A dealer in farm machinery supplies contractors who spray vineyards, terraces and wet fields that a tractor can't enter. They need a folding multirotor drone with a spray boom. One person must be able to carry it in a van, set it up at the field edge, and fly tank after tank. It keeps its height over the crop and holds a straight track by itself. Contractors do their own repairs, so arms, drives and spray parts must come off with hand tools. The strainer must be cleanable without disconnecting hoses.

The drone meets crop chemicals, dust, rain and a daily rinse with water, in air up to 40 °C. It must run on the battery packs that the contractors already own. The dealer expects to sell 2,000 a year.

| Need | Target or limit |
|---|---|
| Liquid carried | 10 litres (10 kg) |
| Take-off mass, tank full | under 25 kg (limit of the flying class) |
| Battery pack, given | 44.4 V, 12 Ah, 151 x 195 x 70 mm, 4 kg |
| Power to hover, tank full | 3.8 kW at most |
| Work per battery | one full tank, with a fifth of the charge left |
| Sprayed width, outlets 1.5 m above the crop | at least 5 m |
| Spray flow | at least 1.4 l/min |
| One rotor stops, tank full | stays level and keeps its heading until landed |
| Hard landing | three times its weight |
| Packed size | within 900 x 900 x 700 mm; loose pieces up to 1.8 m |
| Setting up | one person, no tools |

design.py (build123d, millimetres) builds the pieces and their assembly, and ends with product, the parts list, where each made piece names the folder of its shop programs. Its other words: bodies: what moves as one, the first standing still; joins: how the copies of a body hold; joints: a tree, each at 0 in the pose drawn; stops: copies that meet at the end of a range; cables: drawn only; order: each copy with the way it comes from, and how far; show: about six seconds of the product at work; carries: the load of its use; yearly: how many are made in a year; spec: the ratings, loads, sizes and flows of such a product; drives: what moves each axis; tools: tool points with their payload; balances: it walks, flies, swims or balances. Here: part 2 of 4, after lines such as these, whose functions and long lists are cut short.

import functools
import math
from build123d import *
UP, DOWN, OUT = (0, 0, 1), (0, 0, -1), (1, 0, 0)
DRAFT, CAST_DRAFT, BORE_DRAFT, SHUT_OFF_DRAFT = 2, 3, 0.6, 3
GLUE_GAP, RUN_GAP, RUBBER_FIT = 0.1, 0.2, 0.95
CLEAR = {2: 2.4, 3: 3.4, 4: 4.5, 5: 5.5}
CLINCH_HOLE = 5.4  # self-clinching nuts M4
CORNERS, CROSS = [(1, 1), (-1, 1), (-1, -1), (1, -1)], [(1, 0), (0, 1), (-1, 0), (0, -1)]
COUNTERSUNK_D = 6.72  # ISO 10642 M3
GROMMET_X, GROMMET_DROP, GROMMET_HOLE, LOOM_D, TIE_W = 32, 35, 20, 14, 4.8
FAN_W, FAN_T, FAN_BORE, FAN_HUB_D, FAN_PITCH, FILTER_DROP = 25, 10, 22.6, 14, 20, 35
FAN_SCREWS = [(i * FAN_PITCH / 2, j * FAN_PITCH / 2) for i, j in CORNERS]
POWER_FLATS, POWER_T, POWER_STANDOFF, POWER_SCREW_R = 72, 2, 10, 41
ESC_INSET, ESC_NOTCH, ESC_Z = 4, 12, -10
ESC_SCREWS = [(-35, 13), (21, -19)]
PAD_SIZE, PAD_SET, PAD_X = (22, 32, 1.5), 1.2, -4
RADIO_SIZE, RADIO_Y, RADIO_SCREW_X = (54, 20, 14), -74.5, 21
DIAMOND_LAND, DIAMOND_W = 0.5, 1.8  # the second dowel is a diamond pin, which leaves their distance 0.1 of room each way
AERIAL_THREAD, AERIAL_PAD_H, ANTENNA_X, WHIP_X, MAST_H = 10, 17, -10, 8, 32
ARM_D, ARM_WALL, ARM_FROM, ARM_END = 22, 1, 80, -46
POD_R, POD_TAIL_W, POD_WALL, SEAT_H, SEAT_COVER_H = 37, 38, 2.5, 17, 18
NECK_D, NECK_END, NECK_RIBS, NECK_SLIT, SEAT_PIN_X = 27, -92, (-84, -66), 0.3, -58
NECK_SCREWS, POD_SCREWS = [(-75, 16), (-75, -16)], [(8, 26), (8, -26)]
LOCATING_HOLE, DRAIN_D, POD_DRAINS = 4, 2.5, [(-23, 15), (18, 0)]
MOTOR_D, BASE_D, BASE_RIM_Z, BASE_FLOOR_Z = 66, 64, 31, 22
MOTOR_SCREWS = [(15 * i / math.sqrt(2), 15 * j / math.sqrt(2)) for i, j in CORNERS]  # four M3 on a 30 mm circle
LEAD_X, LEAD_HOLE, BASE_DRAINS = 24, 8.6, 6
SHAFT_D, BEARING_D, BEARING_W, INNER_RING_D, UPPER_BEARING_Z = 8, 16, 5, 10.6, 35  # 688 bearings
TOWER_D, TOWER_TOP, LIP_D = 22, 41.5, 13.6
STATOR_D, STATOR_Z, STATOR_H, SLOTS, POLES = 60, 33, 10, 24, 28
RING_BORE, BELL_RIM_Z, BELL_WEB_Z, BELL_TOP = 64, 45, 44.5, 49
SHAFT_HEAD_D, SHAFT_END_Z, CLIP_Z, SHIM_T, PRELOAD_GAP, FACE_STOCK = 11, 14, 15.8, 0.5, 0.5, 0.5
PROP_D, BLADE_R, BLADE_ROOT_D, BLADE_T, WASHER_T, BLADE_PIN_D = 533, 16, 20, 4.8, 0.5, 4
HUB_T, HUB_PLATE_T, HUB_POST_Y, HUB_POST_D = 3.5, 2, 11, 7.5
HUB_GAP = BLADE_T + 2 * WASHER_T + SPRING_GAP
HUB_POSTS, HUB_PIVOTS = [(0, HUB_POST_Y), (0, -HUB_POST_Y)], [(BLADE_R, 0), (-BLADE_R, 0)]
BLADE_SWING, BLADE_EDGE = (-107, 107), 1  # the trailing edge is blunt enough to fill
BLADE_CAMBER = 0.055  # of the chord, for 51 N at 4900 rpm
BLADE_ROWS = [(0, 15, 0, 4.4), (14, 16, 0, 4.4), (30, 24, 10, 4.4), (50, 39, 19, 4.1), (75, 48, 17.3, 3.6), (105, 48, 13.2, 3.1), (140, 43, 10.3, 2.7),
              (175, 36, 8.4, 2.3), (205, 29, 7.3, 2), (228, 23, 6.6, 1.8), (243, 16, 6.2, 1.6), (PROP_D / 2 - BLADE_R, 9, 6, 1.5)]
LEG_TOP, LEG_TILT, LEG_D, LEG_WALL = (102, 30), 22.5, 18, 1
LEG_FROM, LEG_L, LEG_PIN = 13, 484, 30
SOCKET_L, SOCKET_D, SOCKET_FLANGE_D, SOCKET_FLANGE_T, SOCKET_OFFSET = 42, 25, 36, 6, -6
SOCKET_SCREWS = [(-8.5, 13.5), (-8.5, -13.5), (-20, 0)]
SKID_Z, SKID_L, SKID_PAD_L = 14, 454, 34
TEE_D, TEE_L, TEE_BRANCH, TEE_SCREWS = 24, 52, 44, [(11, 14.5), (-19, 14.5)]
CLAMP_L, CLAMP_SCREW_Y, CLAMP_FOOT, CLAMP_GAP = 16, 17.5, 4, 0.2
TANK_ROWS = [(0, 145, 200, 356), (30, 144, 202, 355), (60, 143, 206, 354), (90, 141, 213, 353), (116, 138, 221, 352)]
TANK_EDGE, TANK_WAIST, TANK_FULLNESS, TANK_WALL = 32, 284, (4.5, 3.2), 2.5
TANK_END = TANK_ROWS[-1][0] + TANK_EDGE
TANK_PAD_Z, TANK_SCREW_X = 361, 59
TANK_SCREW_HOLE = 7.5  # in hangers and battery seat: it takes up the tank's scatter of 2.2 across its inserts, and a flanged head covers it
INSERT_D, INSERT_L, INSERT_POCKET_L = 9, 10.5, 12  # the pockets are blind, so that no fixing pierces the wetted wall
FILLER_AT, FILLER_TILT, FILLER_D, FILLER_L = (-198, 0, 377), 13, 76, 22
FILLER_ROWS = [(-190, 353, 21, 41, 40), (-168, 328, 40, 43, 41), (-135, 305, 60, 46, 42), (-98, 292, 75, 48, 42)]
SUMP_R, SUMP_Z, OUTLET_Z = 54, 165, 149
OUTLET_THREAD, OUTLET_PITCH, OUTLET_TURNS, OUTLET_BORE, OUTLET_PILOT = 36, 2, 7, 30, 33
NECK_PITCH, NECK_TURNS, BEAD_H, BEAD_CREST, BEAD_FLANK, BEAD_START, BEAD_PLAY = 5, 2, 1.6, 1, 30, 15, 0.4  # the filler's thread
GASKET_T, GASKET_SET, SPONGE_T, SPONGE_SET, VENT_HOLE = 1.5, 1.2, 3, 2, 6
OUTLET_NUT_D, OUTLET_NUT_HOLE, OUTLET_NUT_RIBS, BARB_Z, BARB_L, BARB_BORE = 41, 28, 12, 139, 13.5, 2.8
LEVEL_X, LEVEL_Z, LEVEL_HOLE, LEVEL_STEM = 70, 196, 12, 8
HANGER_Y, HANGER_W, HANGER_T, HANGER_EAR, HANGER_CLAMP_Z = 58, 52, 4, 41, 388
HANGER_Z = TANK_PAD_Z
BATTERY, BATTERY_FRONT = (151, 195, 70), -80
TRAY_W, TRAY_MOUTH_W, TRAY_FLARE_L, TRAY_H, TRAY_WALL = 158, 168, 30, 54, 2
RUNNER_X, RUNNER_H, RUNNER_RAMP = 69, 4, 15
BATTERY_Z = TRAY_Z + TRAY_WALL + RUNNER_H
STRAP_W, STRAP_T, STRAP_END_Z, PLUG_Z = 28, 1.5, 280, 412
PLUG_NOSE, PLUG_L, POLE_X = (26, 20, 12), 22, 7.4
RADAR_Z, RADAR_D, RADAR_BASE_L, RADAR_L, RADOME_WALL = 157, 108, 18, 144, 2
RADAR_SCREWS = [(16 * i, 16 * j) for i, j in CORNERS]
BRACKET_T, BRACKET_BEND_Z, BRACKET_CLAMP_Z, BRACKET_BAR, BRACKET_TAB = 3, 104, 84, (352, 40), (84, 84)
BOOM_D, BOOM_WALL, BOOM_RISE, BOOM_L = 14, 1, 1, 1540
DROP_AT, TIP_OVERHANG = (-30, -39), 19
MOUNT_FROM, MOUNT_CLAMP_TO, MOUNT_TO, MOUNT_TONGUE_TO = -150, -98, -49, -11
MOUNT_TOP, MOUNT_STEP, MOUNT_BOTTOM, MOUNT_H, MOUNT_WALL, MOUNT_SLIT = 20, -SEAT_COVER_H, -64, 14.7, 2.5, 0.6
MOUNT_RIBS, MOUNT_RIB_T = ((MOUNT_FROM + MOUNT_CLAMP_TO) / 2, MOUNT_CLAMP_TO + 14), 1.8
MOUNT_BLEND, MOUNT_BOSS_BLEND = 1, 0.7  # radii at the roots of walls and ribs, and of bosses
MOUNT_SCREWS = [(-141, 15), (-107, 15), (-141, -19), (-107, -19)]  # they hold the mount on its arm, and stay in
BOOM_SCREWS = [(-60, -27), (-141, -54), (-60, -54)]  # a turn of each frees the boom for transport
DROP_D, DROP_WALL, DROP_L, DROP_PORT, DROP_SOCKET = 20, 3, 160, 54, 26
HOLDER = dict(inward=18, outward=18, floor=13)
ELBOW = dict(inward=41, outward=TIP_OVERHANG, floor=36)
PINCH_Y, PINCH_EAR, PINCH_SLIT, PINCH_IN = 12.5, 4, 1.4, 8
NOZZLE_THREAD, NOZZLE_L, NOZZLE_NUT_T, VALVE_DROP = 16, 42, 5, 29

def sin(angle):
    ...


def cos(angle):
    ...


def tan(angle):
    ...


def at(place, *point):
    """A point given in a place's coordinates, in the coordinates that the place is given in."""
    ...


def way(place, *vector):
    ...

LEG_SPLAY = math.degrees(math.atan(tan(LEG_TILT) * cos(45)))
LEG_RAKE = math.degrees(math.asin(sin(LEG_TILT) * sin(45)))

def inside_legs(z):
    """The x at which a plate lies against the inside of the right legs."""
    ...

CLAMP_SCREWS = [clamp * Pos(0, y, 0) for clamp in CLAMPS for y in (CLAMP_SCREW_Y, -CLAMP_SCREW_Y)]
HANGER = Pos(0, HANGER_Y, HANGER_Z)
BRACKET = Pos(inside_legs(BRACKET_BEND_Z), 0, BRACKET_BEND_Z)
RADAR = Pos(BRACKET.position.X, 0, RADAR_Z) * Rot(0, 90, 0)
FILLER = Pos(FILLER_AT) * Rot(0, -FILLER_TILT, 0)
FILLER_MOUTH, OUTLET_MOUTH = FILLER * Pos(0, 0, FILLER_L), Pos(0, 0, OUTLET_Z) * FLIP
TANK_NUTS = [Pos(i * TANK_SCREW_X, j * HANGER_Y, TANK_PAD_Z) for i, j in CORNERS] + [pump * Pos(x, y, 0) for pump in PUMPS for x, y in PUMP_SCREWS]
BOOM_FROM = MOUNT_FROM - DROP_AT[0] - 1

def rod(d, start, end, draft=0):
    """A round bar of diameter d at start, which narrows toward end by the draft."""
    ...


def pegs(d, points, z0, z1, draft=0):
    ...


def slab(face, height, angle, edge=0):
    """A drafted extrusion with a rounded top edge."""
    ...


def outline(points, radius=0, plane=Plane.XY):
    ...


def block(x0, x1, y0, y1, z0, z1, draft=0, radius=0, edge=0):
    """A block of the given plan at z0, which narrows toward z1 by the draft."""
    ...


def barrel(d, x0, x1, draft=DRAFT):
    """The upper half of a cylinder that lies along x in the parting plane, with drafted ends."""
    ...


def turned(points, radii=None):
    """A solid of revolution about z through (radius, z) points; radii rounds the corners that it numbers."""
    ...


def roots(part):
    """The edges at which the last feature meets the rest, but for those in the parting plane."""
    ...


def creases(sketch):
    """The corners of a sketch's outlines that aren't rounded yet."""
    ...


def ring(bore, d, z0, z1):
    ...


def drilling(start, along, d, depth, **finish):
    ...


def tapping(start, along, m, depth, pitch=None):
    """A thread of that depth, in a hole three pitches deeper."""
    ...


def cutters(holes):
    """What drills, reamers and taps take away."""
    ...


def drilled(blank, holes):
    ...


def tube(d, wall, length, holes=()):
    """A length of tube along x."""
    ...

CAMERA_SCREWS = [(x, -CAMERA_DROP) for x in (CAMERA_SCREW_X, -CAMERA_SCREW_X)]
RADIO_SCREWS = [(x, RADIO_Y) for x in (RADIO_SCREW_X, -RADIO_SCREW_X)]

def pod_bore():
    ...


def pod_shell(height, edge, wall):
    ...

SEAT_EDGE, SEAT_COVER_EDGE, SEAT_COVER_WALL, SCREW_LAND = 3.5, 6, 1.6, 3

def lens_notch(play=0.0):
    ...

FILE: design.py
def cooling_grooves():
    return [block(PAD_X - 9.5, PAD_X + 9.5, y - 1.8, y + 1.8, SEAT_COVER_H + 0.5, SEAT_COVER_H - 4, 5, 1.2) for y in (-12, -6, 0, 6, 12)]


def screw_wells():
    return pegs(6.2, NECK_SCREWS + POD_SCREWS, SCREW_LAND, SEAT_COVER_H + 1, -CAST_DRAFT)


def neck_slit():
    """The halves stay apart along the neck, so that its screws squeeze the arm."""
    return block(NECK_END - 5, ARM_END - 4, -POD_R, POD_R, 0, NECK_SLIT, 30)


def seat_cover_casting():
    """The seat's lower half, which is also the speed controller's heat sink."""
    floor, (long, wide, _) = SEAT_COVER_H - 1, PAD_SIZE
    with BuildPart() as part:
        add(pod_shell(SEAT_COVER_H, SEAT_COVER_EDGE, SEAT_COVER_WALL))
        add(pegs(9, NECK_SCREWS, 0, SCREW_LAND, CAST_DRAFT) + pegs(11, POD_SCREWS, floor, 0, CAST_DRAFT))
        add(pegs(6.5, [(x, -y) for x, y in ESC_SCREWS], floor, -ESC_Z, CAST_DRAFT))
        add(block(PAD_X - long / 2 - 1, PAD_X + long / 2 + 1, -wide / 2 - 1, wide / 2 + 1, floor, PAD_SET - ESC_Z, 5, 2))
        add(pod_bore() + cooling_grooves() + screw_wells() + [neck_slit()], mode=Mode.SUBTRACT)
        add(pegs(LOCATING_HOLE - 0.1, [(SEAT_PIN_X, 0)], ARM_D / 2 + 0.5, ARM_D / 2 - 1.5, CAST_DRAFT))
    return part.part


SEAT_COVER_HOLES = ([drilling((x, y, 0), UP, 3.2, SCREW_LAND + 1) for x, y in NECK_SCREWS + POD_SCREWS]
                    + [drilling((x, -y, -ESC_Z), UP, 1.75, 5.6) for x, y in ESC_SCREWS]
                    + [drilling((x, y, SEAT_COVER_H), DOWN, DRAIN_D, SEAT_COVER_WALL + 1) for x, y in POD_DRAINS])


def make_seat_cover():
    return drilled(seat_cover_casting(), SEAT_COVER_HOLES)


def pod_cone(inset):
    return rod(2 * (POD_R - inset), (0, 0, 0), (0, 0, SEAT_H), CAST_DRAFT)


def make_lens():
    with BuildPart() as part:
        add(lens_notch(GLUE_GAP))
        add(pod_cone(-0.4), mode=Mode.INTERSECT)
        add(pod_cone(POD_WALL - 0.4), mode=Mode.SUBTRACT)
    return part.part


def make_thermal_pad():
    with BuildPart() as part:
        with BuildSketch():
            RectangleRounded(*PAD_SIZE[:2], 2)
        extrude(amount=PAD_SIZE[2])
    return part.part


# Motor
def base_drains():
    """Windows at the bottom of the cup: liquid runs out by them, and cooling air comes in."""
    window = block(BASE_D / 2 - 4.5, BASE_D / 2 + 3, -5, 5, SEAT_H - 1, SEAT_H + 4, CAST_DRAFT, 1)
    return [Rot(0, 0, 360 * (k + 0.5) / BASE_DRAINS) * window for k in range(BASE_DRAINS)]


def motor_base_casting():
    r, foot, tower = BASE_D / 2, SEAT_H - FACE_STOCK, TOWER_D / 2
    with BuildPart() as part:
        add(turned([(7.6, foot), (r - 2.5, foot), (r - 0.3, SEAT_H + 3), (r, BASE_RIM_Z), (r - 1.3, BASE_RIM_Z), (r - 1.9, SEAT_H + 3.5),
                    (r - 3.5, SEAT_H + 1.6), (19.5, SEAT_H + 1.6), (18.5, BASE_FLOOR_Z), (tower + 2, BASE_FLOOR_Z), (tower + 1.4, STATOR_Z + 0.5),
                    (tower + 0.8, STATOR_Z + 0.5), (tower + 0.4, TOWER_TOP), (6.3, TOWER_TOP)], {9: 1}))
        add(pegs(LEAD_HOLE, [(LEAD_X, 0)], foot, SEAT_H + 1.6) + base_drains(), mode=Mode.SUBTRACT)
    return part.part


BEARING_BORE = BEARING_D - 0.01  # M7; the lip and the motor seat shut the outer rings in
BEARING_SEAT = [(BEARING_BORE / 2 + 0.3, SEAT_H), (BEARING_BORE / 2, SEAT_H + 0.3), (BEARING_BORE / 2, UPPER_BEARING_Z + BEARING_W),
                (LIP_D / 2, UPPER_BEARING_Z + BEARING_W), (LIP_D / 2, TOWER_TOP + 0.5)]
STATOR_SEAT = [(TOWER_D / 2 - 0.6, TOWER_TOP), (TOWER_D / 2 - 0.02, TOWER_TOP - 0.6), (TOWER_D / 2 - 0.02, STATOR_Z), (TOWER_D / 2 + 2, STATOR_Z)]
MOTOR_BASE_HOLES = [tapping((x, y, SEAT_H), UP, 3, 6) for x, y in MOTOR_SCREWS]


def make_motor_base():
    with BuildPart() as part:
        add(motor_base_casting())
        split(bisect_by=Plane.XY.offset(SEAT_H))
        add(turned([(0, SEAT_H), *BEARING_SEAT, (0, BEARING_SEAT[-1][1])]), mode=Mode.SUBTRACT)
        add(turned([*STATOR_SEAT, (STATOR_SEAT[-1][0], TOWER_TOP)]), mode=Mode.SUBTRACT)
        add(cutters(MOTOR_BASE_HOLES), mode=Mode.SUBTRACT)
    return part.part


SPACER_D, SPACER_BORE, SPACER_L = BEARING_D - 0.1, 13.5, UPPER_BEARING_Z - SEAT_H - BEARING_W


def make_bearing_spacer():
    r = SPACER_D / 2
    return turned([(SPACER_BORE / 2, 0), (r, 0), (r, SPACER_L - 0.3), (r - 0.3, SPACER_L), (SPACER_BORE / 2, SPACER_L)])


# The wave washer lies under the bell's hub; the lift goes by clip and shim straight into the lower bearing.
BELL_HUB_Z = UPPER_BEARING_Z + BEARING_W + PRELOAD_GAP
BELL_BORE = SHAFT_D - 0.03
BELL_SPIGOT = [(RING_BORE / 2 - 0.4, BELL_RIM_Z - 1.7), (RING_BORE / 2 - 0.02, BELL_RIM_Z - 1.3), (RING_BORE / 2 - 0.02, BELL_RIM_Z),
               (MOTOR_D / 2 + 1, BELL_RIM_Z)]
BELL_HOLES = [tapping((x, y, BELL_TOP), DOWN, 3, 6) for x, y in HUB_POSTS + HUB_PIVOTS]


def bell_vents():
    return [Rot(0, 0, angle) * block(21.5, 28, -4.5, 4.5, BELL_TOP + 1, BELL_WEB_Z + 1, 5, 2) for angle in range(0, 360, 30)]


def motor_bell_casting():
    """The spokes between the vents are the fan that draws air through the windings."""
    r, low, hub, top = MOTOR_D / 2, BELL_SPIGOT[0][1], BELL_HUB_Z - FACE_STOCK, BELL_TOP + FACE_STOCK
    with BuildPart() as part:
        add(turned([(0, hub), (5, hub), (5.3, BELL_WEB_Z), (18.8, BELL_WEB_Z), (20, BELL_TOP - 2.2), (29.6, BELL_TOP - 2.2),
                    (30, low), (r - 0.6, low), (r - 0.5, BELL_RIM_Z - 0.4), (r, BELL_RIM_Z - 0.4), (r - 0.1, BELL_TOP - 0.8), (r - 3.2, top),
                    (3.5, top), (3.1, BELL_HUB_Z + 2), (0, BELL_HUB_Z + 2)], {2: 1, 5: 0.8}))
        add(bell_vents(), mode=Mode.SUBTRACT)
    return part.part


def make_motor_bell():
    with BuildPart() as part:
        add(motor_bell_casting())
        split(bisect_by=Plane.XY.offset(BELL_HUB_Z))
        split(bisect_by=Plane.XY.offset(BELL_TOP), keep=Keep.BOTTOM)
        add(turned([*BELL_SPIGOT, (BELL_SPIGOT[-1][0], BELL_SPIGOT[0][1])]), mode=Mode.SUBTRACT)
        add(pegs(BELL_BORE, [(0, 0)], BELL_HUB_Z, BELL_TOP) + cutters(BELL_HOLES), mode=Mode.SUBTRACT)
    return part.part


SHAFT_SIDE = [(SHAFT_D / 2 - 0.4, SHAFT_END_Z), (SHAFT_D / 2, SHAFT_END_Z + 0.7), (SHAFT_D / 2, BELL_TOP), (SHAFT_HEAD_D / 2, BELL_TOP),
              (SHAFT_HEAD_D / 2, BELL_TOP + 2)]
CLIP_GROOVE = (6, 0.75)  # DIN 6799


def make_motor_shaft():
    with BuildPart() as part:
        add(turned([(0, SHAFT_END_Z), *SHAFT_SIDE, (0, SHAFT_SIDE[-1][1])]))
        add(ring(CLIP_GROOVE[0], SHAFT_D + 1, CLIP_Z, CLIP_Z + CLIP_GROOVE[1]), mode=Mode.SUBTRACT)
    return part.part


def make_stator():
    with BuildPart() as part:
        add(ring(TOWER_D, 39, STATOR_Z, STATOR_Z + STATOR_H))
        with PolarLocations(0, SLOTS):
            add(block(19, STATOR_D / 2 - 0.1, -1.4, 1.4, STATOR_Z, STATOR_Z + STATOR_H))
            add(block(20.5, 28.5, -2.5, 2.5, STATOR_Z - 2.5, STATOR_Z + STATOR_H + 2.5))
    return part.part


def make_magnet_ring():
    with BuildPart() as part:
        add(ring(RING_BORE, MOTOR_D, BASE_RIM_Z + 1, BELL_RIM_Z))
        with PolarLocations(0, POLES):
            add(block(STATOR_D / 2 + 0.4, RING_BORE / 2 + 0.2, -2.7, 2.7, STATOR_Z, STATOR_Z + STATOR_H))
    return part.part


# Propeller; each blade pulls on a shoulder that bears in the hub below it and in the plate above
# Blades are paired within 0.05 g, and each bell is balanced with its magnet ring; the balancing putty is left off
HUB_CORNERS, HUB_CORNER_R = [(BLADE_R + 16, 0), (0, HUB_POST_Y + 7), (-BLADE_R - 16, 0), (0, -HUB_POST_Y - 7)], 8
HUB_PLATE_HOLES = [(3.2, HUB_POSTS), (BLADE_PIN_D + 0.1, HUB_PIVOTS), (9, [(0, 0)])]
HUB_HOLES = ([drilling((x, y, 0), UP, 3.2, HUB_T + HUB_GAP + 1) for x, y in HUB_POSTS]
             + [drilling((x, y, 0), UP, BLADE_PIN_D - 0.2, HUB_T + 1, ream=BLADE_PIN_D + 0.07) for x, y in HUB_PIVOTS]
             + [drilling((0, 0, 0), UP, SHAFT_HEAD_D - 0.2, HUB_T + 1, ream=SHAFT_HEAD_D + 0.1)])


def hub_plan():
    return outline(HUB_CORNERS, HUB_CORNER_R)


def hub_casting():
    with BuildPart() as part:
        extrude(Plane.XY.offset(-FACE_STOCK) * hub_plan(), HUB_T + FACE_STOCK, taper=CAST_DRAFT)
        add(pegs(HUB_POST_D, HUB_POSTS, HUB_T, HUB_T + HUB_GAP, CAST_DRAFT))
    return part.part


def make_propeller_hub():
    with BuildPart() as part:
        add(hub_casting())
        split(bisect_by=Plane.XY)
        add(cutters(HUB_HOLES), mode=Mode.SUBTRACT)
    return part.part


def make_hub_plate():
    with BuildPart() as part:
        extrude(hub_plan(), HUB_PLATE_T)
        for d, points in HUB_PLATE_HOLES:
            add(pegs(d, points, 0, HUB_PLATE_T), mode=Mode.SUBTRACT)
    return part.part


def aerofoil(x, chord, pitch, thick, hand):
    """A cambered section whose leading edge points to hand * y."""
    def point(u, lift):
        y = chord * ((0.4 if pitch else 0.5) - u)
        return Vector(x, hand * y, y * tan(pitch) + lift * thick)
    camber = 16 / 5 * BLADE_CAMBER * chord / thick if pitch else 0  # the curve follows its middle point by 5/16
    land = BLADE_EDGE / thick
    return Wire([Edge.make_bezier(point(0, 0), point(0.003, 0.5 * face), point(0.02, 0.6 * face), point(0.45, 0.6 * face + camber), point(0.99, land * face),
                                  point(0.997, land * face), point(1, 0)) for face in (1, -1)])


def blade_wing(hand):
    return Solid.make_loft([aerofoil(*row, hand) for row in BLADE_ROWS])


def blade_root():
    r, z = BLADE_ROOT_D / 2, BLADE_T / 2
    return turned([(0, -z), (r - 0.1, -z), (r, 0), (r - 0.1, z), (0, z)])


BLADE_BORE = BLADE_PIN_D + RUN_GAP


def blade(hand):
    with BuildPart() as part:
        add(blade_wing(hand))
        add(blade_root())
        Cylinder(BLADE_BORE / 2, 2 * BLADE_T, mode=Mode.SUBTRACT)
    return part.part


def make_anticlockwise_blade():
    return blade(1)


def make_clockwise_blade():
    return blade(-1)


# Landing gear
FLANGE_FACE = Rot(0, LEG_TILT, 0)
LEG_SOCKET_HOLES = ([drilling((0, SOCKET_D / 2, -LEG_PIN), (0, -1, 0), 3, SOCKET_D),
                     drilling((0, 0, -SOCKET_L), UP, LEG_D, SOCKET_L - LEG_FROM + 1, ream=LEG_D + GLUE_GAP)]
                    + [tapping(at(FLANGE_FACE, x, y, 0), way(FLANGE_FACE, *DOWN), 3, SOCKET_FLANGE_T + 1) for x, y in SOCKET_SCREWS])
LEG_HOLES = [drilling((LEG_PIN - LEG_FROM, LEG_D / 2, 0), (0, -1, 0), 3, LEG_D + 1)]


def socket_core():
    return rod(LEG_D - 0.8, (0, 0, -SOCKET_L), (0, 0, 12), 1.2)


def leg_socket_casting():
    """Along the leg, which leaves toward -z; the flange is slanted."""
    with BuildPart() as part:
        add(rod(SOCKET_FLANGE_D + 0.6, (SOCKET_OFFSET, 0, 12), (SOCKET_OFFSET, 0, -14), 1.5))
        split(bisect_by=Plane(FLANGE_FACE).offset(-SOCKET_FLANGE_T))
        add(rod(SOCKET_D, (0, 0, 8), (0, 0, -SOCKET_L), 1.2))
        split(bisect_by=Plane(FLANGE_FACE), keep=Keep.BOTTOM)
        add(socket_core(), mode=Mode.SUBTRACT)
    return part.part


def make_leg_socket():
    return drilled(leg_socket_casting(), LEG_SOCKET_HOLES)


def make_leg():
    return tube(LEG_D, LEG_WALL, LEG_L, LEG_HOLES)


def make_skid():
    return tube(LEG_D, LEG_WALL, SKID_L)


def tee_bores(hand):
    bore = LEG_D + GLUE_GAP
    return [barrel(bore, -TEE_L / 2 - 4, TEE_L / 2 + 4), Rot(0, 0, hand * (90 + LEG_RAKE)) * barrel(bore + 0.04, 0, TEE_BRANCH + 4)]


def tee_wells():
    return pegs(6, TEE_SCREWS, SCREW_LAND, TEE_D, -1)


def tee_half(hand):
    """Half of the shell that ties a leg to its skid, which lies along x."""
    screws = [(x, hand * y) for x, y in TEE_SCREWS]
    with BuildPart() as part:
        add(barrel(TEE_D, -TEE_L / 2, TEE_L / 2))
        add(Rot(0, 0, hand * (90 + LEG_RAKE)) * barrel(TEE_D - 0.6, 0, TEE_BRANCH))
        add(pegs(9, screws, 0, SCREW_LAND if hand > 0 else 7, 6))
        add(tee_bores(hand), mode=Mode.SUBTRACT)
        add(tee_wells() + pegs(3.2, screws, 0, SCREW_LAND) if hand > 0 else pegs(2.4, screws, 0, 7, BORE_DRAFT), mode=Mode.SUBTRACT)
    return part.part


def make_skid_tee():
    return tee_half(-1)


def make_skid_tee_cap():
    return tee_half(1)


def make_skid_pad():
    """Along z, with the skid's end at 0."""
    r = LEG_D * RUBBER_FIT / 2
    return turned([(0, 0), (r, 0), (r, 4 - SKID_PAD_L), (SKID_Z, 4 - SKID_PAD_L), (SKID_Z - 0.3, 4), (0, 4)], {4: 5})


def make_leg_clamp():
    """A saddle over the leg, whose feet stop short of the plate so that its screws squeeze the tube."""
    r, foot, half = LEG_D / 2, CLAMP_GAP - LEG_D / 2, CLAMP_SCREW_Y + 5.5
    with BuildPart() as part:
        with BuildSketch(Plane.YZ) as section:
            with Locations((0, foot)):
                Rectangle(2 * half + 2, CLAMP_FOOT, align=(Align.CENTER, Align.MIN))
            add(arch(r + 3, foot))
            fillet(section.vertices().group_by(Axis.Y)[1].sort_by(Axis.X)[1:3], 1)
            add(arch(r, foot), mode=Mode.SUBTRACT)
        extrude(amount=CLAMP_L, both=True)
        add(block(-CLAMP_L / 2, CLAMP_L / 2, -half, half, foot, r + 4, 1.5, 4), mode=Mode.INTERSECT)
        add(pegs(CLEAR[4], [(0, CLAMP_SCREW_Y), (0, -CLAMP_SCREW_Y)], foot, foot + CLAMP_FOOT, -1), mode=Mode.SUBTRACT)
    return part.part


def arch(r, foot, lean=DRAFT):
    """A half round on two drafted legs that reach down to foot."""
    x, y = r * cos(lean), r * sin(lean)
    toe = x + (y - foot) * tan(lean)
    with BuildSketch() as sketch:
        with BuildLine():
            Polyline((-x, y), (-toe, foot), (toe, foot), (x, y))
            ThreePointArc((x, y), (0, r), (-x, y))
        make_face()
    return sketch.sketch


def clinch_holes(screws, place):
    return [place.inverse() * screw * rod(CLINCH_HOLE, (0, 0, 0), (0, 0, -LEG_D)) for screw in screws]


HANGER_HOLES = [(TANK_SCREW_X, 0), (-TANK_SCREW_X, 0)]


def make_tank_hanger():
    x, t, bend = inside_legs(HANGER_Z), HANGER_T, 90 + LEG_SPLAY
    tip = Vector(x - HANGER_EAR * sin(LEG_SPLAY), HANGER_EAR * cos(LEG_SPLAY))
    side = [(x, 0), (tip.X, tip.Y), (tip.X - t * cos(LEG_SPLAY), tip.Y - t * sin(LEG_SPLAY)), (x - t * tan(bend / 2), t)]
    with BuildPart() as part:
        with BuildSketch(Plane.XZ) as section:
            Polygon(*side, *[(-u, v) for u, v in side[::-1]], align=None)
            fillet(section.vertices().group_by(Axis.Y)[1], t)
            fillet(section.vertices().group_by(Axis.Y)[0], 2 * t)
        extrude(amount=HANGER_W / 2, both=True)
        add(pegs(TANK_SCREW_HOLE, HANGER_HOLES, 0, t) + clinch_holes(CLAMP_SCREWS[:4], HANGER), mode=Mode.SUBTRACT)
    return part.part


# Tank
def tank_section(y, half, low, high, inset):
    """A full, rounded section across y, widest at the waist."""
    points = []
    for angle in range(0, 360, 9):
        power, rise = (TANK_FULLNESS[0], high - TANK_WAIST) if angle < 180 else (TANK_FULLNESS[1], TANK_WAIST - low)
        reach = (abs(cos(angle)) ** power + abs(sin(angle)) ** power) ** (-1 / power)
        points.append(Vector((half - inset) * reach * cos(angle), y, TANK_WAIST + (rise - inset) * reach * sin(angle)))
    return Wire([Edge.make_spline(points, periodic=True, parameters=list(range(len(points) + 1)))])


@functools.cache
def tank_form(inset):
    """The tank's skin, set in by inset: body, filler, sump, the level switch's boss and two ridges for the hangers."""
    last, edge = TANK_ROWS[-1], TANK_EDGE - inset
    rows = [(*row, inset) for row in TANK_ROWS] + [(last[0] + edge * sin(a), *last[1:], TANK_EDGE - edge * cos(a) + a / 30) for a in (22, 45, 68, 90)]
    rows = [(-row[0], *row[1:]) for row in rows[:0:-1]] + rows
    mouth = FILLER_D / 2 - inset
    throat = [FILLER * Wire.make_circle(mouth + 0.3)]
    throat += [Pos(x, 0, z) * Rot(0, -tilt, 0) * Wire.make_ellipse(long - inset, wide - inset) for x, z, tilt, long, wide in FILLER_ROWS]
    floor = SUMP_Z + inset
    with BuildPart() as part:
        add(Solid.make_loft([tank_section(*row) for row in rows]))
        add(Solid.make_loft(throat))
        add(FILLER * rod(2 * mouth, (0, 0, -2), (0, 0, FILLER_L + inset)))
        add(turned([(0, floor), (SUMP_R - 9 - inset, floor), (SUMP_R + 2 - inset, 225), (0, 225)], {1: 12 - inset}))
        add(turned([(0, LEVEL_Z + inset), (11 - inset, LEVEL_Z + inset), (14 - inset, 225), (0, 225)], {1: 3.5 - inset}).translate((LEVEL_X, 0, 0)))
        for x in (TANK_SCREW_X, -TANK_SCREW_X):
            add(block(x - 22 + inset, x + 22 - inset, inset - HANGER_Y - 24, HANGER_Y + 24 - inset, TANK_PAD_Z - 20, TANK_PAD_Z - inset, 15,
                      18 - inset, 4 - inset))
        filler_root, *other_roots = part.faces().sort_by(SortBy.AREA)[-1].inner_wires().sort_by(Axis.X)
        fillet([edge for root in other_roots for edge in root.edges()], 2 + inset)
        fillet(filler_root.edges(), 6 + inset)
    return part.part


TANK_HOLES = [drilling((0, 0, SUMP_Z), UP, OUTLET_PILOT, 4), drilling((LEVEL_X, 0, LEVEL_Z), UP, LEVEL_HOLE, 4)]


def helical_ridge(r, tip, z, turns=1):
    """A thread that stands out from radius r and is tip wide at its top, rising from z."""
    root, foot = r - BEAD_H / 4, tip / 2 + 1.25 * BEAD_H * tan(BEAD_FLANK)
    section = outline([(root, -foot), (r + BEAD_H, -tip / 2), (r + BEAD_H, tip / 2), (root, foot)], plane=Plane.XZ)
    with BuildPart() as part:
        with BuildLine():
            Helix(NECK_PITCH, turns * NECK_PITCH, r)
        sweep(section, is_frenet=True)
    return Pos(0, 0, z) * Rot(0, 0, 90) * part.part


def tank_skin():
    with BuildPart() as part:
        add(tank_form(0))
        add(FILLER_MOUTH * helical_ridge(FILLER_D / 2, BEAD_CREST, -BEAD_START, NECK_TURNS))
    return part.part


def insert_rooms():
    return [place * rod(INSERT_D, (0, 0, 0), (0, 0, -INSERT_POCKET_L)) for place in TANK_NUTS]


def make_tank():
    """The wall runs on unbroken round each insert's pocket."""
    r, low = INSERT_D / 2 + TANK_WALL, -INSERT_POCKET_L - TANK_WALL
    boss = turned([(0, low), (r, low), (r, -TANK_WALL - 1), (r + 2, 1 - TANK_WALL), (0, 1 - TANK_WALL)], {1: TANK_WALL})
    with BuildPart() as part:
        add(tank_skin())
        add(tank_form(TANK_WALL), mode=Mode.SUBTRACT)
        add([place * boss for place in TANK_NUTS])
        add(insert_rooms() + cutters(TANK_HOLES), mode=Mode.SUBTRACT)
    return part.part


FILLER_CAP_DEEP, FILLER_CAP_T, FILLER_CAP_BORE, FILLER_CAP_RELIEF = 18.5, 2.5, FILLER_D + 2 * BEAD_PLAY, 1.5 * NECK_PITCH
CAP_GROOVE_TIP, FILLER_CAP_LEDGE = 2.2, 0.5
# The groove's lower flank bears on the underside of the neck's bead.
CAP_GROOVE_Z = -SPONGE_SET - BEAD_START + (CAP_GROOVE_TIP - BEAD_CREST) / 2 + BEAD_PLAY * tan(BEAD_FLANK) - GLUE_GAP / 2
FILLER_GASKET_BORE, FILLER_GASKET_D = FILLER_D - 10, FILLER_CAP_BORE + 2 * BEAD_H + 0.8


def filler_cap_moulding():
    """Its inside top is z = 0; the hole takes the valve that lets air in as the tank drains."""
    r, low, vent = FILLER_CAP_BORE / 2, -FILLER_CAP_DEEP, VENT_HOLE / 2
    with BuildPart() as part:
        add(turned([(vent, 0), (r - 0.6, 0), (r - 0.2, low + 1.5), (r + 1.3, low), (r + 4.3, low), (r + 3.8, FILLER_CAP_T),
                    (vent + 0.05, FILLER_CAP_T)], {5: 3}))
        with PolarLocations(0, 24):
            add(rod(3.2, (r + 4.1, 0, low), (r + 4.1, 0, -1), DRAFT))
    return part.part


CAP_CHAMFER = BEAD_H + 0.1  # both ends of the thread are chamfered to its root, so that it runs out without a feather edge
FILLER_CAP_MOUTH = [(FILLER_CAP_BORE / 2 + CAP_CHAMFER, -FILLER_CAP_DEEP), (FILLER_CAP_BORE / 2, CAP_CHAMFER - FILLER_CAP_DEEP),
                    (FILLER_CAP_BORE / 2, -FILLER_CAP_RELIEF)]


def make_filler_cap():
    """The thread's relief keeps the gasket in."""
    r = FILLER_CAP_BORE / 2
    with BuildPart() as part:
        add(filler_cap_moulding())
        add(turned([(0, -FILLER_CAP_DEEP), *FILLER_CAP_MOUTH, *[(r + CAP_CHAMFER, z) for z in (CAP_CHAMFER - FILLER_CAP_RELIEF, -FILLER_CAP_LEDGE)],
                    (0, -FILLER_CAP_LEDGE)]), mode=Mode.SUBTRACT)
        for k in range(-1, NECK_TURNS + 1):
            add(helical_ridge(r, CAP_GROOVE_TIP, CAP_GROOVE_Z + (k - 0.5) * NECK_PITCH).rotate(Axis.Z, 180), mode=Mode.SUBTRACT)
    return part.part


def make_filler_gasket():
    """Closed-cell EPDM sponge, which a hand squeezes by a third."""
    return ring(FILLER_GASKET_BORE, FILLER_GASKET_D, 0, SPONGE_T)


OUTLET_FLANGE_R, OUTLET_FLANGE_T, OUTLET_FACE = (OUTLET_THREAD - OUTLET_PITCH) / 2 - 0.3, 2.2, OUTLET_Z - GASKET_SET - BARB_Z
OUTLET_NUT_DEEP, OUTLET_NUT_END, STRAINER_BORE = 12.5, 6, 22
BARB_SIDE = [(2.4, BARB_L - 4.2), (2.8, BARB_L - 4), (2.3, BARB_L)]  # for 6 x 4 hose


def flange_thickness(r):
    return OUTLET_FLANGE_T + (OUTLET_FLANGE_R - r) * tan(DRAFT)


OUTLET_NUT_HOLES = [drilling((0, 0, -OUTLET_NUT_DEEP), UP, OUTLET_THREAD - OUTLET_PITCH, OUTLET_NUT_DEEP + 1, tap=OUTLET_THREAD, tap_depth=OUTLET_NUT_DEEP + 0.4,
                             pitch=OUTLET_PITCH)]


def outlet_nut_moulding():
    """A ribbed union nut, so that the strainer comes out while the hoses stay on; the neck's mouth is z = 0."""
    r, hole, outside, low = OUTLET_FLANGE_R + 0.15, OUTLET_NUT_HOLE / 2, OUTLET_NUT_D / 2, -OUTLET_NUT_DEEP
    with BuildPart() as part:
        add(turned([*[(x, GASKET_SET + flange_thickness(x)) for x in (hole, r)], (r + 0.15, low), (outside + 0.2, low), (outside - 0.15, OUTLET_NUT_END),
                    (hole + 0.1, OUTLET_NUT_END)], {4: 2}))
        with PolarLocations(0, OUTLET_NUT_RIBS):
            add(rod(3.6, (outside + 0.2, 0, low), (outside + 0.2, 0, OUTLET_NUT_END - 2.5), DRAFT))
    return part.part


def make_outlet_nut():
    return drilled(outlet_nut_moulding(), OUTLET_NUT_HOLES)


def outlet_well():
    return rod(5.6, (0, OUTLET_FACE, 0), (0, -1.8, 0), 1)


def make_outlet_tee():
    """The barbs lie along x, and the flange faces +y; its collar plugs into the strainer."""
    back = [(r, OUTLET_FACE - flange_thickness(r)) for r in (4.5, OUTLET_FLANGE_R)]
    collar = [(STRAINER_BORE / 2 + r, OUTLET_FACE + y) for r, y in ((0.3, 0), (0.15, 3), (-1, 3), (-1.15, 0))]
    with BuildPart() as part:
        add(Rot(-90, 0, 0) * turned([(0, -3.7), (4.5, -3.5), *back, (OUTLET_FLANGE_R, OUTLET_FACE), *collar, (0, OUTLET_FACE)], {1: 0.8, 2: 1}))
        add([Rot(0, angle, 0) * turned([(0, 0), (BARB_SIDE[0][0], 0), *BARB_SIDE, (0, BARB_L)]) for angle in (90, -90)])
        add([rod(BARB_BORE + 0.1, (x, 0, 0), (0, 0, 0), BORE_DRAFT) for x in (BARB_L, -BARB_L)], mode=Mode.SUBTRACT)
        add(outlet_well(), mode=Mode.SUBTRACT)
    return part.part


TRAY_SCREWS = [(i * TANK_SCREW_X, j * HANGER_Y) for i, j in CORNERS]
TRAY_REAR = -BATTERY_FRONT - BATTERY[1]
TRAY_END = Plane((0, TRAY_REAR, 0), z_dir=(0, cos(SHUT_OFF_DRAFT), -sin(SHUT_OFF_DRAFT)))  # the open end leans, as the mould shuts on it

def tray_form(inset):
    """Upside down, rim on z = 0; the open rear is at -y, where the sides flare to lead the battery in."""
    front, beyond = -BATTERY_FRONT + TRAY_WALL + 1, 2 * TRAY_MOUTH_W - TRAY_W
    side = [(beyond / 2 - inset, TRAY_REAR - TRAY_FLARE_L), (TRAY_W / 2 - inset, TRAY_REAR + TRAY_FLARE_L), (TRAY_W / 2 - inset, front - inset)]
    return slab(outline(side + [(-x, y) for x, y in side[::-1]], 7 - inset), TRAY_H - inset, 1, 4.5 - inset)


def tray_notch():
    return block(-42, 42, 70, 95, 0, 26, 10, 6, 1)


def make_battery_seat():
    """The battery slides on two runners, which rise from the lip as ramps."""
    floor, front = TRAY_H - TRAY_WALL, -BATTERY_FRONT
    with BuildPart() as runners:
        add([block(x - 0.7, x + 0.7, TRAY_REAR, front + 0.5, floor, floor - RUNNER_H, DRAFT) for x in (-RUNNER_X, RUNNER_X)])
        split(bisect_by=Plane((0, TRAY_REAR + 4, floor), z_dir=(0, sin(RUNNER_RAMP), cos(RUNNER_RAMP))))
    with BuildPart() as part:
        add(tray_form(0))
        add(tray_form(TRAY_WALL), mode=Mode.SUBTRACT)
        split(bisect_by=TRAY_END)
        add(runners.part)
        add([block(-40, 40, y - 37, y + 37, floor - 1, TRAY_H, radius=12) for y in (-63, 25)] + [tray_notch()], mode=Mode.SUBTRACT)
        add(pegs(TANK_SCREW_HOLE, TRAY_SCREWS, floor, TRAY_H), mode=Mode.SUBTRACT)
    return part.part


# Radar
BRACKET_NECK, RADAR_LEAD_HOLE, BRACKET_SLOT, BRACKET_SLOT_AT = 4, 10, (76, 16), 82


def make_radar_bracket():
    """A bar across the right legs with an upright tab; the origin is the corner of the outer faces."""
    t, (long, wide), (tab_w, tab_h) = BRACKET_T, BRACKET_BAR, BRACKET_TAB
    slope = Plane((0, 0, 0), x_dir=(0, 1, 0), z_dir=(cos(LEG_SPLAY), 0, sin(LEG_SPLAY)))
    low = [slope.from_local_coords((0, -BRACKET_NECK - 2, z)) for z in (-t, 0)]
    with BuildPart() as part:
        with BuildSketch(Plane.XZ) as section:
            Polygon((0, 0), (0, tab_h), (-t, tab_h), (-t, -t * tan(LEG_SPLAY / 2)), *[(p.X, p.Z) for p in low], align=None)
            fillet(section.vertices().sort_by_distance((-t, 0, 0))[0], 2 * t)
            fillet(section.vertices().sort_by_distance((0, 0, 0))[0], t)
        extrude(amount=tab_w / 2, both=True)
        fillet(part.edges().filter_by(Axis.X).group_by(Axis.Z)[-1], 10)
        with BuildSketch(slope):
            with Locations((0, -BRACKET_NECK - wide / 2)):
                RectangleRounded(long, wide, 6)
                with Locations((BRACKET_SLOT_AT, 0), (-BRACKET_SLOT_AT, 0)):
                    SlotOverall(*BRACKET_SLOT, mode=Mode.SUBTRACT)
        extrude(amount=-t)
        holes = pegs(CLEAR[4], RADAR_SCREWS, -t, 0) + pegs(RADAR_LEAD_HOLE, [(0, 0)], -t, 0)
        add([BRACKET.inverse() * RADAR * hole for hole in holes] + clinch_holes(CLAMP_SCREWS[8:], BRACKET), mode=Mode.SUBTRACT)
    return part.part


def make_radar_base():
    r, top, spigot = RADAR_D / 2, RADAR_BASE_L, RADAR_D / 2 - RADOME_WALL - GLUE_GAP / 2
    with BuildPart() as part:
        add(turned([(RADAR_LEAD_HOLE / 2, 0), (r - 1.5, 0), (r - 0.5, top), (spigot, top), (spigot - 0.1, top + 6), (spigot - 1.4, top + 6), (r - 4, 2.5),
                    (RADAR_LEAD_HOLE / 2, 2.5)], {1: 5, 6: 2.5}))
        add(pegs(CLEAR[4], RADAR_SCREWS, 0, 2.5), mode=Mode.SUBTRACT)
    return part.part


def radome_form(inset):
    r = RADAR_D / 2 - inset
    return turned([(0, RADAR_BASE_L), (r, RADAR_BASE_L), (r - (RADAR_L - RADAR_BASE_L) * tan(1), RADAR_L - inset), (0, RADAR_L - inset)], {2: 11 - inset})


def make_radome():
    with BuildPart() as part:
        add(radome_form(0))
        add(radome_form(RADOME_WALL), mode=Mode.SUBTRACT)
    return part.part


# Boom
def mount_plan(hand, inset):
    x0, x1, x2 = MOUNT_FROM + inset, MOUNT_CLAMP_TO - inset, MOUNT_TO - inset
    plan = [(x0, MOUNT_BOTTOM + inset), (x2, MOUNT_BOTTOM + inset), (x2, MOUNT_STEP - inset), (x1, MOUNT_STEP - inset), (x1, MOUNT_TOP - inset),
            (x0, MOUNT_TOP - inset)]
    return outline([(x, hand * y) for x, y in plan][::hand], 4.5 - inset / 2)


def mount_form(hand, inset):
    return slab(mount_plan(hand, inset), MOUNT_H - inset, 1.5, 3.5 - inset)


def mount_bores(hand):
    arm = Pos(0, 0, -MOUNT_SLIT / 2)
    boom = arm * Pos(DROP_AT[0], hand * DROP_AT[1]) * Rot(0, 0, hand * BOOM_RISE)
    return [arm * rod(ARM_D, (MOUNT_FROM - 4, 0, 0), (MOUNT_CLAMP_TO + 4, 0, 0)), boom * rod(BOOM_D, (BOOM_FROM - 4, 0, 0), (-14, 0, 0))]


def mount_wells(hand):
    """Round for the mount screws' heads in the cap, hexagonal for the boom screws' nuts in the other half."""
    if hand > 0:
        return pegs(6, MOUNT_SCREWS, SCREW_LAND, MOUNT_H + 1, -1)
    with BuildSketch() as nut:
        RegularPolygon(5.6 / 2, 6, major_radius=False)
    return [Pos(x, -y, SCREW_LAND) * slab(nut.sketch, MOUNT_H, -BORE_DRAFT) for x, y in BOOM_SCREWS]


def mount_pockets(hand):
    """The three hollows between walls and ribs, with all their corners rounded."""
    with BuildSketch() as plan:
        add(mount_plan(hand, MOUNT_WALL))
        with Locations(*[(x, 0) for x in MOUNT_RIBS]):
            Rectangle(MOUNT_RIB_T, -2 * MOUNT_BOTTOM, mode=Mode.SUBTRACT)
        fillet(creases(plan), 1.5 * MOUNT_BLEND)
    return [slab(face, MOUNT_H - MOUNT_WALL, 1, MOUNT_BLEND) for face in plan.faces()]


def mount_half(hand):
    """Half of the clamp that holds a boom under an arm; its tongue lies under the motor seat, and sets it upright."""
    at_arm, at_boom = [[(x, hand * y) for x, y in screws] for screws in (MOUNT_SCREWS, BOOM_SCREWS)]
    roof = MOUNT_H - MOUNT_WALL + 0.2
    with BuildPart() as part:
        add(mount_form(hand, 0))
        add(block(MOUNT_TO - 6, MOUNT_TONGUE_TO, *sorted((hand * (MOUNT_STEP - 3.2), hand * (MOUNT_STEP - 0.2))), 0, MOUNT_H - 4, 1.5))
        add(mount_pockets(hand), mode=Mode.SUBTRACT)
        add(pegs(9 if hand > 0 else 7, at_arm, roof, 0, 1) + pegs(9, at_boom, roof, 0, 1))
        fillet([edge for edge in roots(part) if edge.is_closed], MOUNT_BOSS_BLEND)
        add(mount_bores(hand), mode=Mode.SUBTRACT)
        add(mount_wells(hand), mode=Mode.SUBTRACT)
        add(pegs(3.6, at_boom, 0, MOUNT_H, BORE_DRAFT) if hand > 0 else pegs(3.2, at_boom, 0, SCREW_LAND), mode=Mode.SUBTRACT)
        add(pegs(3.2, at_arm, 0, SCREW_LAND) if hand > 0 else pegs(2.4, at_arm, 0, MOUNT_H, BORE_DRAFT), mode=Mode.SUBTRACT)
    return part.part


def make_boom_mount():
    return mount_half(-1)


def make_boom_mount_cap():
    return mount_half(1)


def make_boom():
    return tube(BOOM_D, BOOM_WALL, BOOM_L)


def pinch_slit(inward):
    return block(-inward - 1, 2 * PINCH_IN - inward, 0, PINCH_Y + 6, -PINCH_SLIT / 2, PINCH_SLIT / 2)


def drop_tee(inward, outward, floor):
    """A slit collar along x on the boom, with a blind socket for the drop tube toward -y."""
    mouth, ear, r = floor + DROP_SOCKET, PINCH_IN - inward, (DROP_D + GLUE_GAP) / 2
    socket = turned([(0, 0), (8, 0), (8, 6), (r + 2.5, 12), (r + 2.5, mouth), (0, mouth)], {3: 3})
    hollow = turned([(0, 9.6), (6.5, 9.6), (r - 1.5, 12), (r - 1.2, floor), (r, floor), (r + DROP_SOCKET * tan(BORE_DRAFT), mouth), (0, mouth)])
    with BuildPart() as part:
        add(rod(BOOM_D + 5, (-inward, 0, 0), (outward, 0, 0)))
        add(Rot(90, 0, 0) * socket)
        add([block(ear - 6, ear + 6, 4, PINCH_Y + 4, 0, z, DRAFT, 3) for z in (PINCH_EAR, -PINCH_EAR)])
        add([rod(BOOM_D - 1.4, (ear + PINCH_IN, 0, 0), (x, 0, 0), -BORE_DRAFT) for x in (-inward, outward)], mode=Mode.SUBTRACT)
        add([pinch_slit(inward), Rot(90, 0, 0) * hollow], mode=Mode.SUBTRACT)
        add(pegs(CLEAR[3], [(ear, PINCH_Y)], -PINCH_EAR, PINCH_EAR), mode=Mode.SUBTRACT)
    return part.part


def boom_seat(size):
    return [drilling((size["outward"], 0, 0), (-1, 0, 0), BOOM_D, size["inward"] + size["outward"] + 1, ream=BOOM_D + RUN_GAP)]


def make_drop_holder():
    return drilled(drop_tee(**HOLDER), boom_seat(HOLDER))


def make_tip_elbow():
    return drilled(drop_tee(**ELBOW), boom_seat(ELBOW))


DROP_TUBE_HOLES = [drilling((DROP_PORT, 0, DROP_D / 2), DOWN, 3, 5), tapping((DROP_L, 0, 0), (-1, 0, 0), NOZZLE_THREAD, 15, 1.5)]


def make_drop_tube():
    return tube(DROP_D, DROP_WALL, DROP_L, DROP_TUBE_HOLES)


# Standard parts and bought units
def hexagon(flats, z0, z1):
    with BuildPart() as part:
        with BuildSketch(Plane.XY.offset(z0)):
            RegularPolygon(flats / 2, 6, major_radius=False)
        extrude(amount=z1 - z0)
    return part.part


def socket_screw(side, key):
    """A screw from the side of its shank and head, with a hexagon socket."""
    top = side[-1][1]
    with BuildPart() as part:
        add(turned([(0, side[0][1]), *side, (0, top)]))
        add(hexagon(key, top - key / 2, top), mode=Mode.SUBTRACT)
    return part.part


@functools.cache
def make_cap_screw(m, length):
    head, key = {2: (3.8, 1.5), 3: (5.5, 2.5), 4: (7, 3)}[m]
    return socket_screw([(m / 2, -length), (m / 2, 0), (head / 2, 0), (head / 2, m)], key)


@functools.cache
def make_button_screw(m, length):
    return socket_screw([(m / 2, -length), (m / 2, 0), (0.95 * m, 0), (0.9 * m, 0.2 * m), (0.45 * m, 0.55 * m)], {3: 2, 4: 2.5, 5: 3}[m])


def make_flanged_screw(length):
    """ISO 7380-2 M5."""
    return socket_screw([(2.5, -length), (2.5, 0), (5.9, 0), (5.9, 1), (4.3, 1), (2.25, 2.75)], 3)


def make_knob_screw(length):
    """M3, with a fluted knob for thumb and finger."""
    with BuildPart() as part:
        add(turned([(0, -length), (1.5, -length), (1.5, 0), (4.5, 0), (4.5, 3), (8, 3), (8, 12), (0, 12)], {6: 1}))
        with PolarLocations(0, 8):
            add(rod(4, (8.5, 0, 2), (8.5, 0, 13)), mode=Mode.SUBTRACT)
    return part.part


def make_countersunk_screw(length):
    """M3, with the top of its head at z = 0."""
    return socket_screw([(1.5, -length), (1.5, 1.5 - COUNTERSUNK_D / 2), (COUNTERSUNK_D / 2, 0)], 2)


@functools.cache
def make_tapping_screw(d, length):
    return socket_screw([(0.1 * d, -length), (d / 2, 0.8 * d - length), (d / 2, 0), (0.95 * d, 0), (0.95 * d, 0.5 * d), (0.6 * d, 0.83 * d)], 0.7 * d)


def make_shoulder_screw(d, length, m, thread):
    r, head = d / 2 - 0.01, {4: 3.5, 5: 4.5}[d]
    return socket_screw([(m / 2, -thread), (m / 2, 0), (r, 0), (r, length), (head, length), (head, length + 3)], d / 2)


def make_lock_nut(m):
    flats = {3: 5.5, 4: 7}[m]
    with BuildPart() as part:
        add(hexagon(flats, 0, 0.8 * m))
        add(pegs(flats - 0.4, [(0, 0)], 0.8 * m, m + 1, 15))
        add(pegs(m, [(0, 0)], 0, m + 1), mode=Mode.SUBTRACT)
    return part.part


def make_clinch_nut():
    shank = CLINCH_HOLE / 2
    return turned([(2, -0.9), (shank, -0.9), (shank, 0), (3.95, 0), (3.95, 2), (2, 2)])


def make_plain_nut(m, flats, height):
    with BuildPart() as part:
        add(hexagon(flats, 0, height))
        add(pegs(m, [(0, 0)], 0, height), mode=Mode.SUBTRACT)
    return part.part


def make_diamond_pin():
    """Its round shank lies below z = 0; the head bears on two lands, which are set along x, square to the line from the round dowel."""
    r, land, flank = 1.5, DIAMOND_LAND / 2, DIAMOND_W / 2
    with BuildPart() as part:
        add(turned([(0, 0), (r, 0), (r, 3.4), (r - 0.4, 4), (0, 4)]))
        extrude(outline([(r, -land), (r, land), (0, flank), (-r, land), (-r, -land), (0, -flank)]), 4, mode=Mode.INTERSECT)
        add(turned([(0, -4), (r - 0.2, -4), (r, -3.5), (r, 0), (0, 0)]))
    return part.part


def make_standoff():
    with BuildPart() as part:
        add([hexagon(5.5, 0, POWER_STANDOFF), rod(3, (0, 0, 0), (0, 0, -6))])
        add(pegs(3, [(0, 0)], POWER_STANDOFF, POWER_STANDOFF - 7), mode=Mode.SUBTRACT)
    return part.part


def make_fan():
    """Its outlet is at z = 0."""
    with BuildPart() as part:
        add(block(-FAN_W / 2, FAN_W / 2, -FAN_W / 2, FAN_W / 2, 0, FAN_T, radius=2))
        add(pegs(FAN_BORE, [(0, 0)], 0, FAN_T) + pegs(2.8, FAN_SCREWS, 0, FAN_T), mode=Mode.SUBTRACT)
        add(pegs(FAN_HUB_D, [(0, 0)], 0, 1.8) + pegs(4, [(0, 0)], 0, FAN_T - 2))
        with PolarLocations(0, 3):
            add(block(0, FAN_BORE / 2 + 0.5, -1.5, 1.5, 0, 1.8))
    return part.part


def make_fan_rotor():
    with BuildPart() as part:
        add(turned([(2.03, 2.2), (FAN_HUB_D / 2, 2.2), (FAN_HUB_D / 2, FAN_T - 0.5), (0, FAN_T - 0.5), (0, FAN_T - 2), (2.03, FAN_T - 2)]))
        with PolarLocations(0, 7):
            with Locations((8.4, 0, 5.8)):
                Box(4.4, 7, 0.6, rotation=(45, 0, 0))
    return part.part


def make_tank_insert():
    """Its two opposed knurls, 0.4 larger, melt into the pocket's wall; they are left off"""
    return ring(5, INSERT_D + 0.04, -INSERT_L, 0)


def make_outlet_neck():
    """Its mouth is z = 0, and its flange is spin-welded under the sump."""
    r, bore, pilot, sump = OUTLET_THREAD / 2, OUTLET_BORE / 2, OUTLET_PILOT / 2 - GLUE_GAP, OUTLET_Z - SUMP_Z
    return turned([(bore, 0), (r - 1, 0), (r, -1), (r, sump + 2.5), (r + 6, sump + 2.5), (r + 6, sump), (pilot, sump), (pilot, sump - TANK_WALL),
                   (bore, sump - TANK_WALL)])


def make_shaft_clip():
    with BuildPart() as part:
        add(ring(CLIP_GROOVE[0], 12, 0, 0.7))
        add(block(0, 7, -2.6, 2.6, 0, 0.7), mode=Mode.SUBTRACT)
    return part.part


def make_grommet(bore, hole, flange, panel, lip):
    """In a panel that lies from z = -panel to 0."""
    side = [(flange / 2, lip), (flange / 2, 0), (hole / 2, 0), (hole / 2, -panel), (flange / 2, -panel), (flange / 2, -panel - lip)]
    return turned([(bore / 2, lip), *side, (bore / 2, -panel - lip)])


def make_radio():
    long, wide, high = RADIO_SIZE
    with BuildPart() as part:
        add(block(-long / 2, long / 2, -wide / 2, wide / 2, 0, high, radius=2))
        with GridLocations(5, 0, 7, 1):
            add(block(-1.2, 1.2, -wide / 2, wide / 2, high - 2, high), mode=Mode.SUBTRACT)
        add(pegs(CLEAR[3], [(x, 0) for x, _ in RADIO_SCREWS], 0, high), mode=Mode.SUBTRACT)
    return part.part


def make_camera():
    with BuildPart() as part:
        add(block(-13, 13, -9, 9, -11, 0, radius=2))
        add(turned([(0, 0), (6, 0), (6, 6), (4.5, 6), (4, 5), (0, 5.8)]))
        add(pegs(2, [(x, 0) for x, _ in CAMERA_SCREWS], -5, 0), mode=Mode.SUBTRACT)
    return part.part


BATTERY_SOCKET = (-GROMMET_X, BATTERY[1] / 2, PLUG_Z - BATTERY_Z)
PLUG_POLES = [Pos(x, 0, 0) for x in (-POLE_X, POLE_X)]


def make_battery():
    wide, long, high = BATTERY
    with BuildPart() as part:
        Box(wide, long, high, align=(Align.CENTER, Align.CENTER, Align.MIN))
        fillet(part.edges(), 6)
        add([block(x - 2, x + 2, -long / 2 + 15, long / 2 - 15, high - 1.5, high) for x in (-58, -46, -34, 34, 46, 58)], mode=Mode.SUBTRACT)
        with Locations(BATTERY_SOCKET):
            Box(*PLUG_NOSE, mode=Mode.SUBTRACT)
            add([place * make_plug_contact() for place in PLUG_POLES], mode=Mode.SUBTRACT)
    return part.part


def make_battery_gauge():
    with BuildPart() as part:
        Box(20, 1, 5, align=(Align.CENTER, Align.MAX, Align.CENTER))
    return part.part


def make_battery_plug():
    with BuildPart() as part:
        Box(*PLUG_NOSE)
        add(block(-16, 16, 0, PLUG_L, -8, 8, radius=3))
        add([place * make_plug_contact() for place in PLUG_POLES], mode=Mode.SUBTRACT)
    return part.part


def make_plug_contact():
    return rod(7, (0, -20, 0), (0, PLUG_L, 0))


def make_battery_strap():
    """It runs round the battery, its seat and the hangers; the tail hangs through its buckle over the tank's nose."""
    front, rear, top, t = BATTERY_FRONT - TRAY_WALL - 1, BATTERY_FRONT + BATTERY[1], BATTERY_Z + BATTERY[2], STRAP_T
    nose, bend = -TANK_END - 2, TANK_EDGE + 2
    with BuildPart() as part:
        with BuildSketch(Plane.YZ) as section:
            Polygon((front, HANGER_Z), (nose, HANGER_Z), (nose, STRAP_END_Z), (nose + t, STRAP_END_Z), (nose + t, HANGER_Z - t),
                    (front, HANGER_Z - t), align=None)
            fillet(section.vertices().sort_by_distance((nose + t, HANGER_Z - t, 0))[0], bend - t)
            fillet(section.vertices().sort_by_distance((nose, HANGER_Z, 0))[0], bend)
            with Locations(((front + rear) / 2, (top + HANGER_Z) / 2)):
                Rectangle(rear - front + 2 * t, top - HANGER_Z + 2 * t)
                Rectangle(rear - front, top - HANGER_Z, mode=Mode.SUBTRACT)
        extrude(amount=STRAP_W / 2, both=True)
        with Locations(Pos(0, nose + bend, HANGER_Z - bend) * Rot(40, 0, 0)):
            add(block(-24, 24, -9, 9, bend - t - 0.2, bend + 3, radius=3))
    return part.part


def aerial(side):
    """A unit on an M10 x 1 stud, standing on z = 0."""
    return turned([(0, -5), (AERIAL_THREAD / 2, -5), (AERIAL_THREAD / 2, 0), *side, (0, side[-1][1])])


def make_satellite_antenna():
    return aerial([(16, 0), (16, 7), (14, 10), (14, 48), (12, 50)])


def make_whip_aerial():
    return aerial([(6.5, 0), (6.5, 8), (5, 12), (4, 108), (2.5, 110)])


def make_breather():
    return aerial([(7, 0), (7, 4), (4.5, 6), (4.5, 20), (3, 22)])


def make_blanking_plug():
    return socket_screw([(AERIAL_THREAD / 2, -5), (AERIAL_THREAD / 2, 0), (7, 0), (6.5, 2)], 4)


MAST_STUD, MAST_RELIEF, MAST_BORE = 7, (8.4, 2), 5
MAST_SIDE = [(4.2, -MAST_STUD), (AERIAL_THREAD / 2, 0.8 - MAST_STUD), (AERIAL_THREAD / 2, 0), (12, 0), (16, MAST_H - 12), (16, MAST_H)]
MAST_HOLES = [tapping((0, 0, MAST_H), DOWN, AERIAL_THREAD, 8, 1)]


def make_antenna_mast():
    with BuildPart() as part:
        add(turned([(MAST_BORE / 2, -MAST_STUD), *MAST_SIDE, (MAST_BORE / 2, MAST_H)]))
        add([ring(MAST_RELIEF[0], AERIAL_THREAD + 1, -MAST_RELIEF[1], 0)] + cutters(MAST_HOLES), mode=Mode.SUBTRACT)
    return part.part


def make_cable_tie(d, hose):
    """Round an arm or a loom along x, and round a hose of that diameter beneath it."""
    r = d / 2
    with BuildPart() as part:
        with BuildSketch(Plane.YZ):
            Circle(r + 1.2)
            with Locations((0, -r - hose / 2)):
                Circle(hose / 2 + 1.7)
            with Locations((0, -r - hose - 3.5)):
                Rectangle(6, 6)
            Circle(r, mode=Mode.SUBTRACT)
            if hose:
                with Locations((0, -r - hose / 2)):
                    Circle(hose / 2 + 0.5, mode=Mode.SUBTRACT)
        extrude(amount=TIE_W / 2, both=True)
    return part.part


def make_strainer():
    """A mesh thimble on a rubber rim, which plugs into the tank's neck; the outlet nut squeezes it between neck and tee."""
    r, plug = OUTLET_FLANGE_R, OUTLET_BORE / 2 + 0.3
    with BuildPart() as part:
        add(turned([(STRAINER_BORE / 2, 0), (r, 0), (r, GASKET_T), (plug, GASKET_T), (plug, 6), (12, 7), (11, 26), (0, 26), (0, 25), (10, 25)]))
        with PolarLocations(0, 8):
            add(block(8, 14, -2, 2, 9, 23), mode=Mode.SUBTRACT)
    return part.part


def make_vent_valve():
    r, top = VENT_HOLE / 2 + 0.2, FILLER_CAP_T
    return turned([(1.5, top + 1), (r + 1.3, top + 1), (r + 1.3, top), (r, top), (r, 0), (r + 0.7, 0), (1.2, -6), (0.4, -6)])


def make_level_switch():
    return turned([(0, -9), (6, -9), (8, -6), (8, -GASKET_T), (LEVEL_STEM / 2, -GASKET_T), (LEVEL_STEM / 2, 10), (0, 14)])
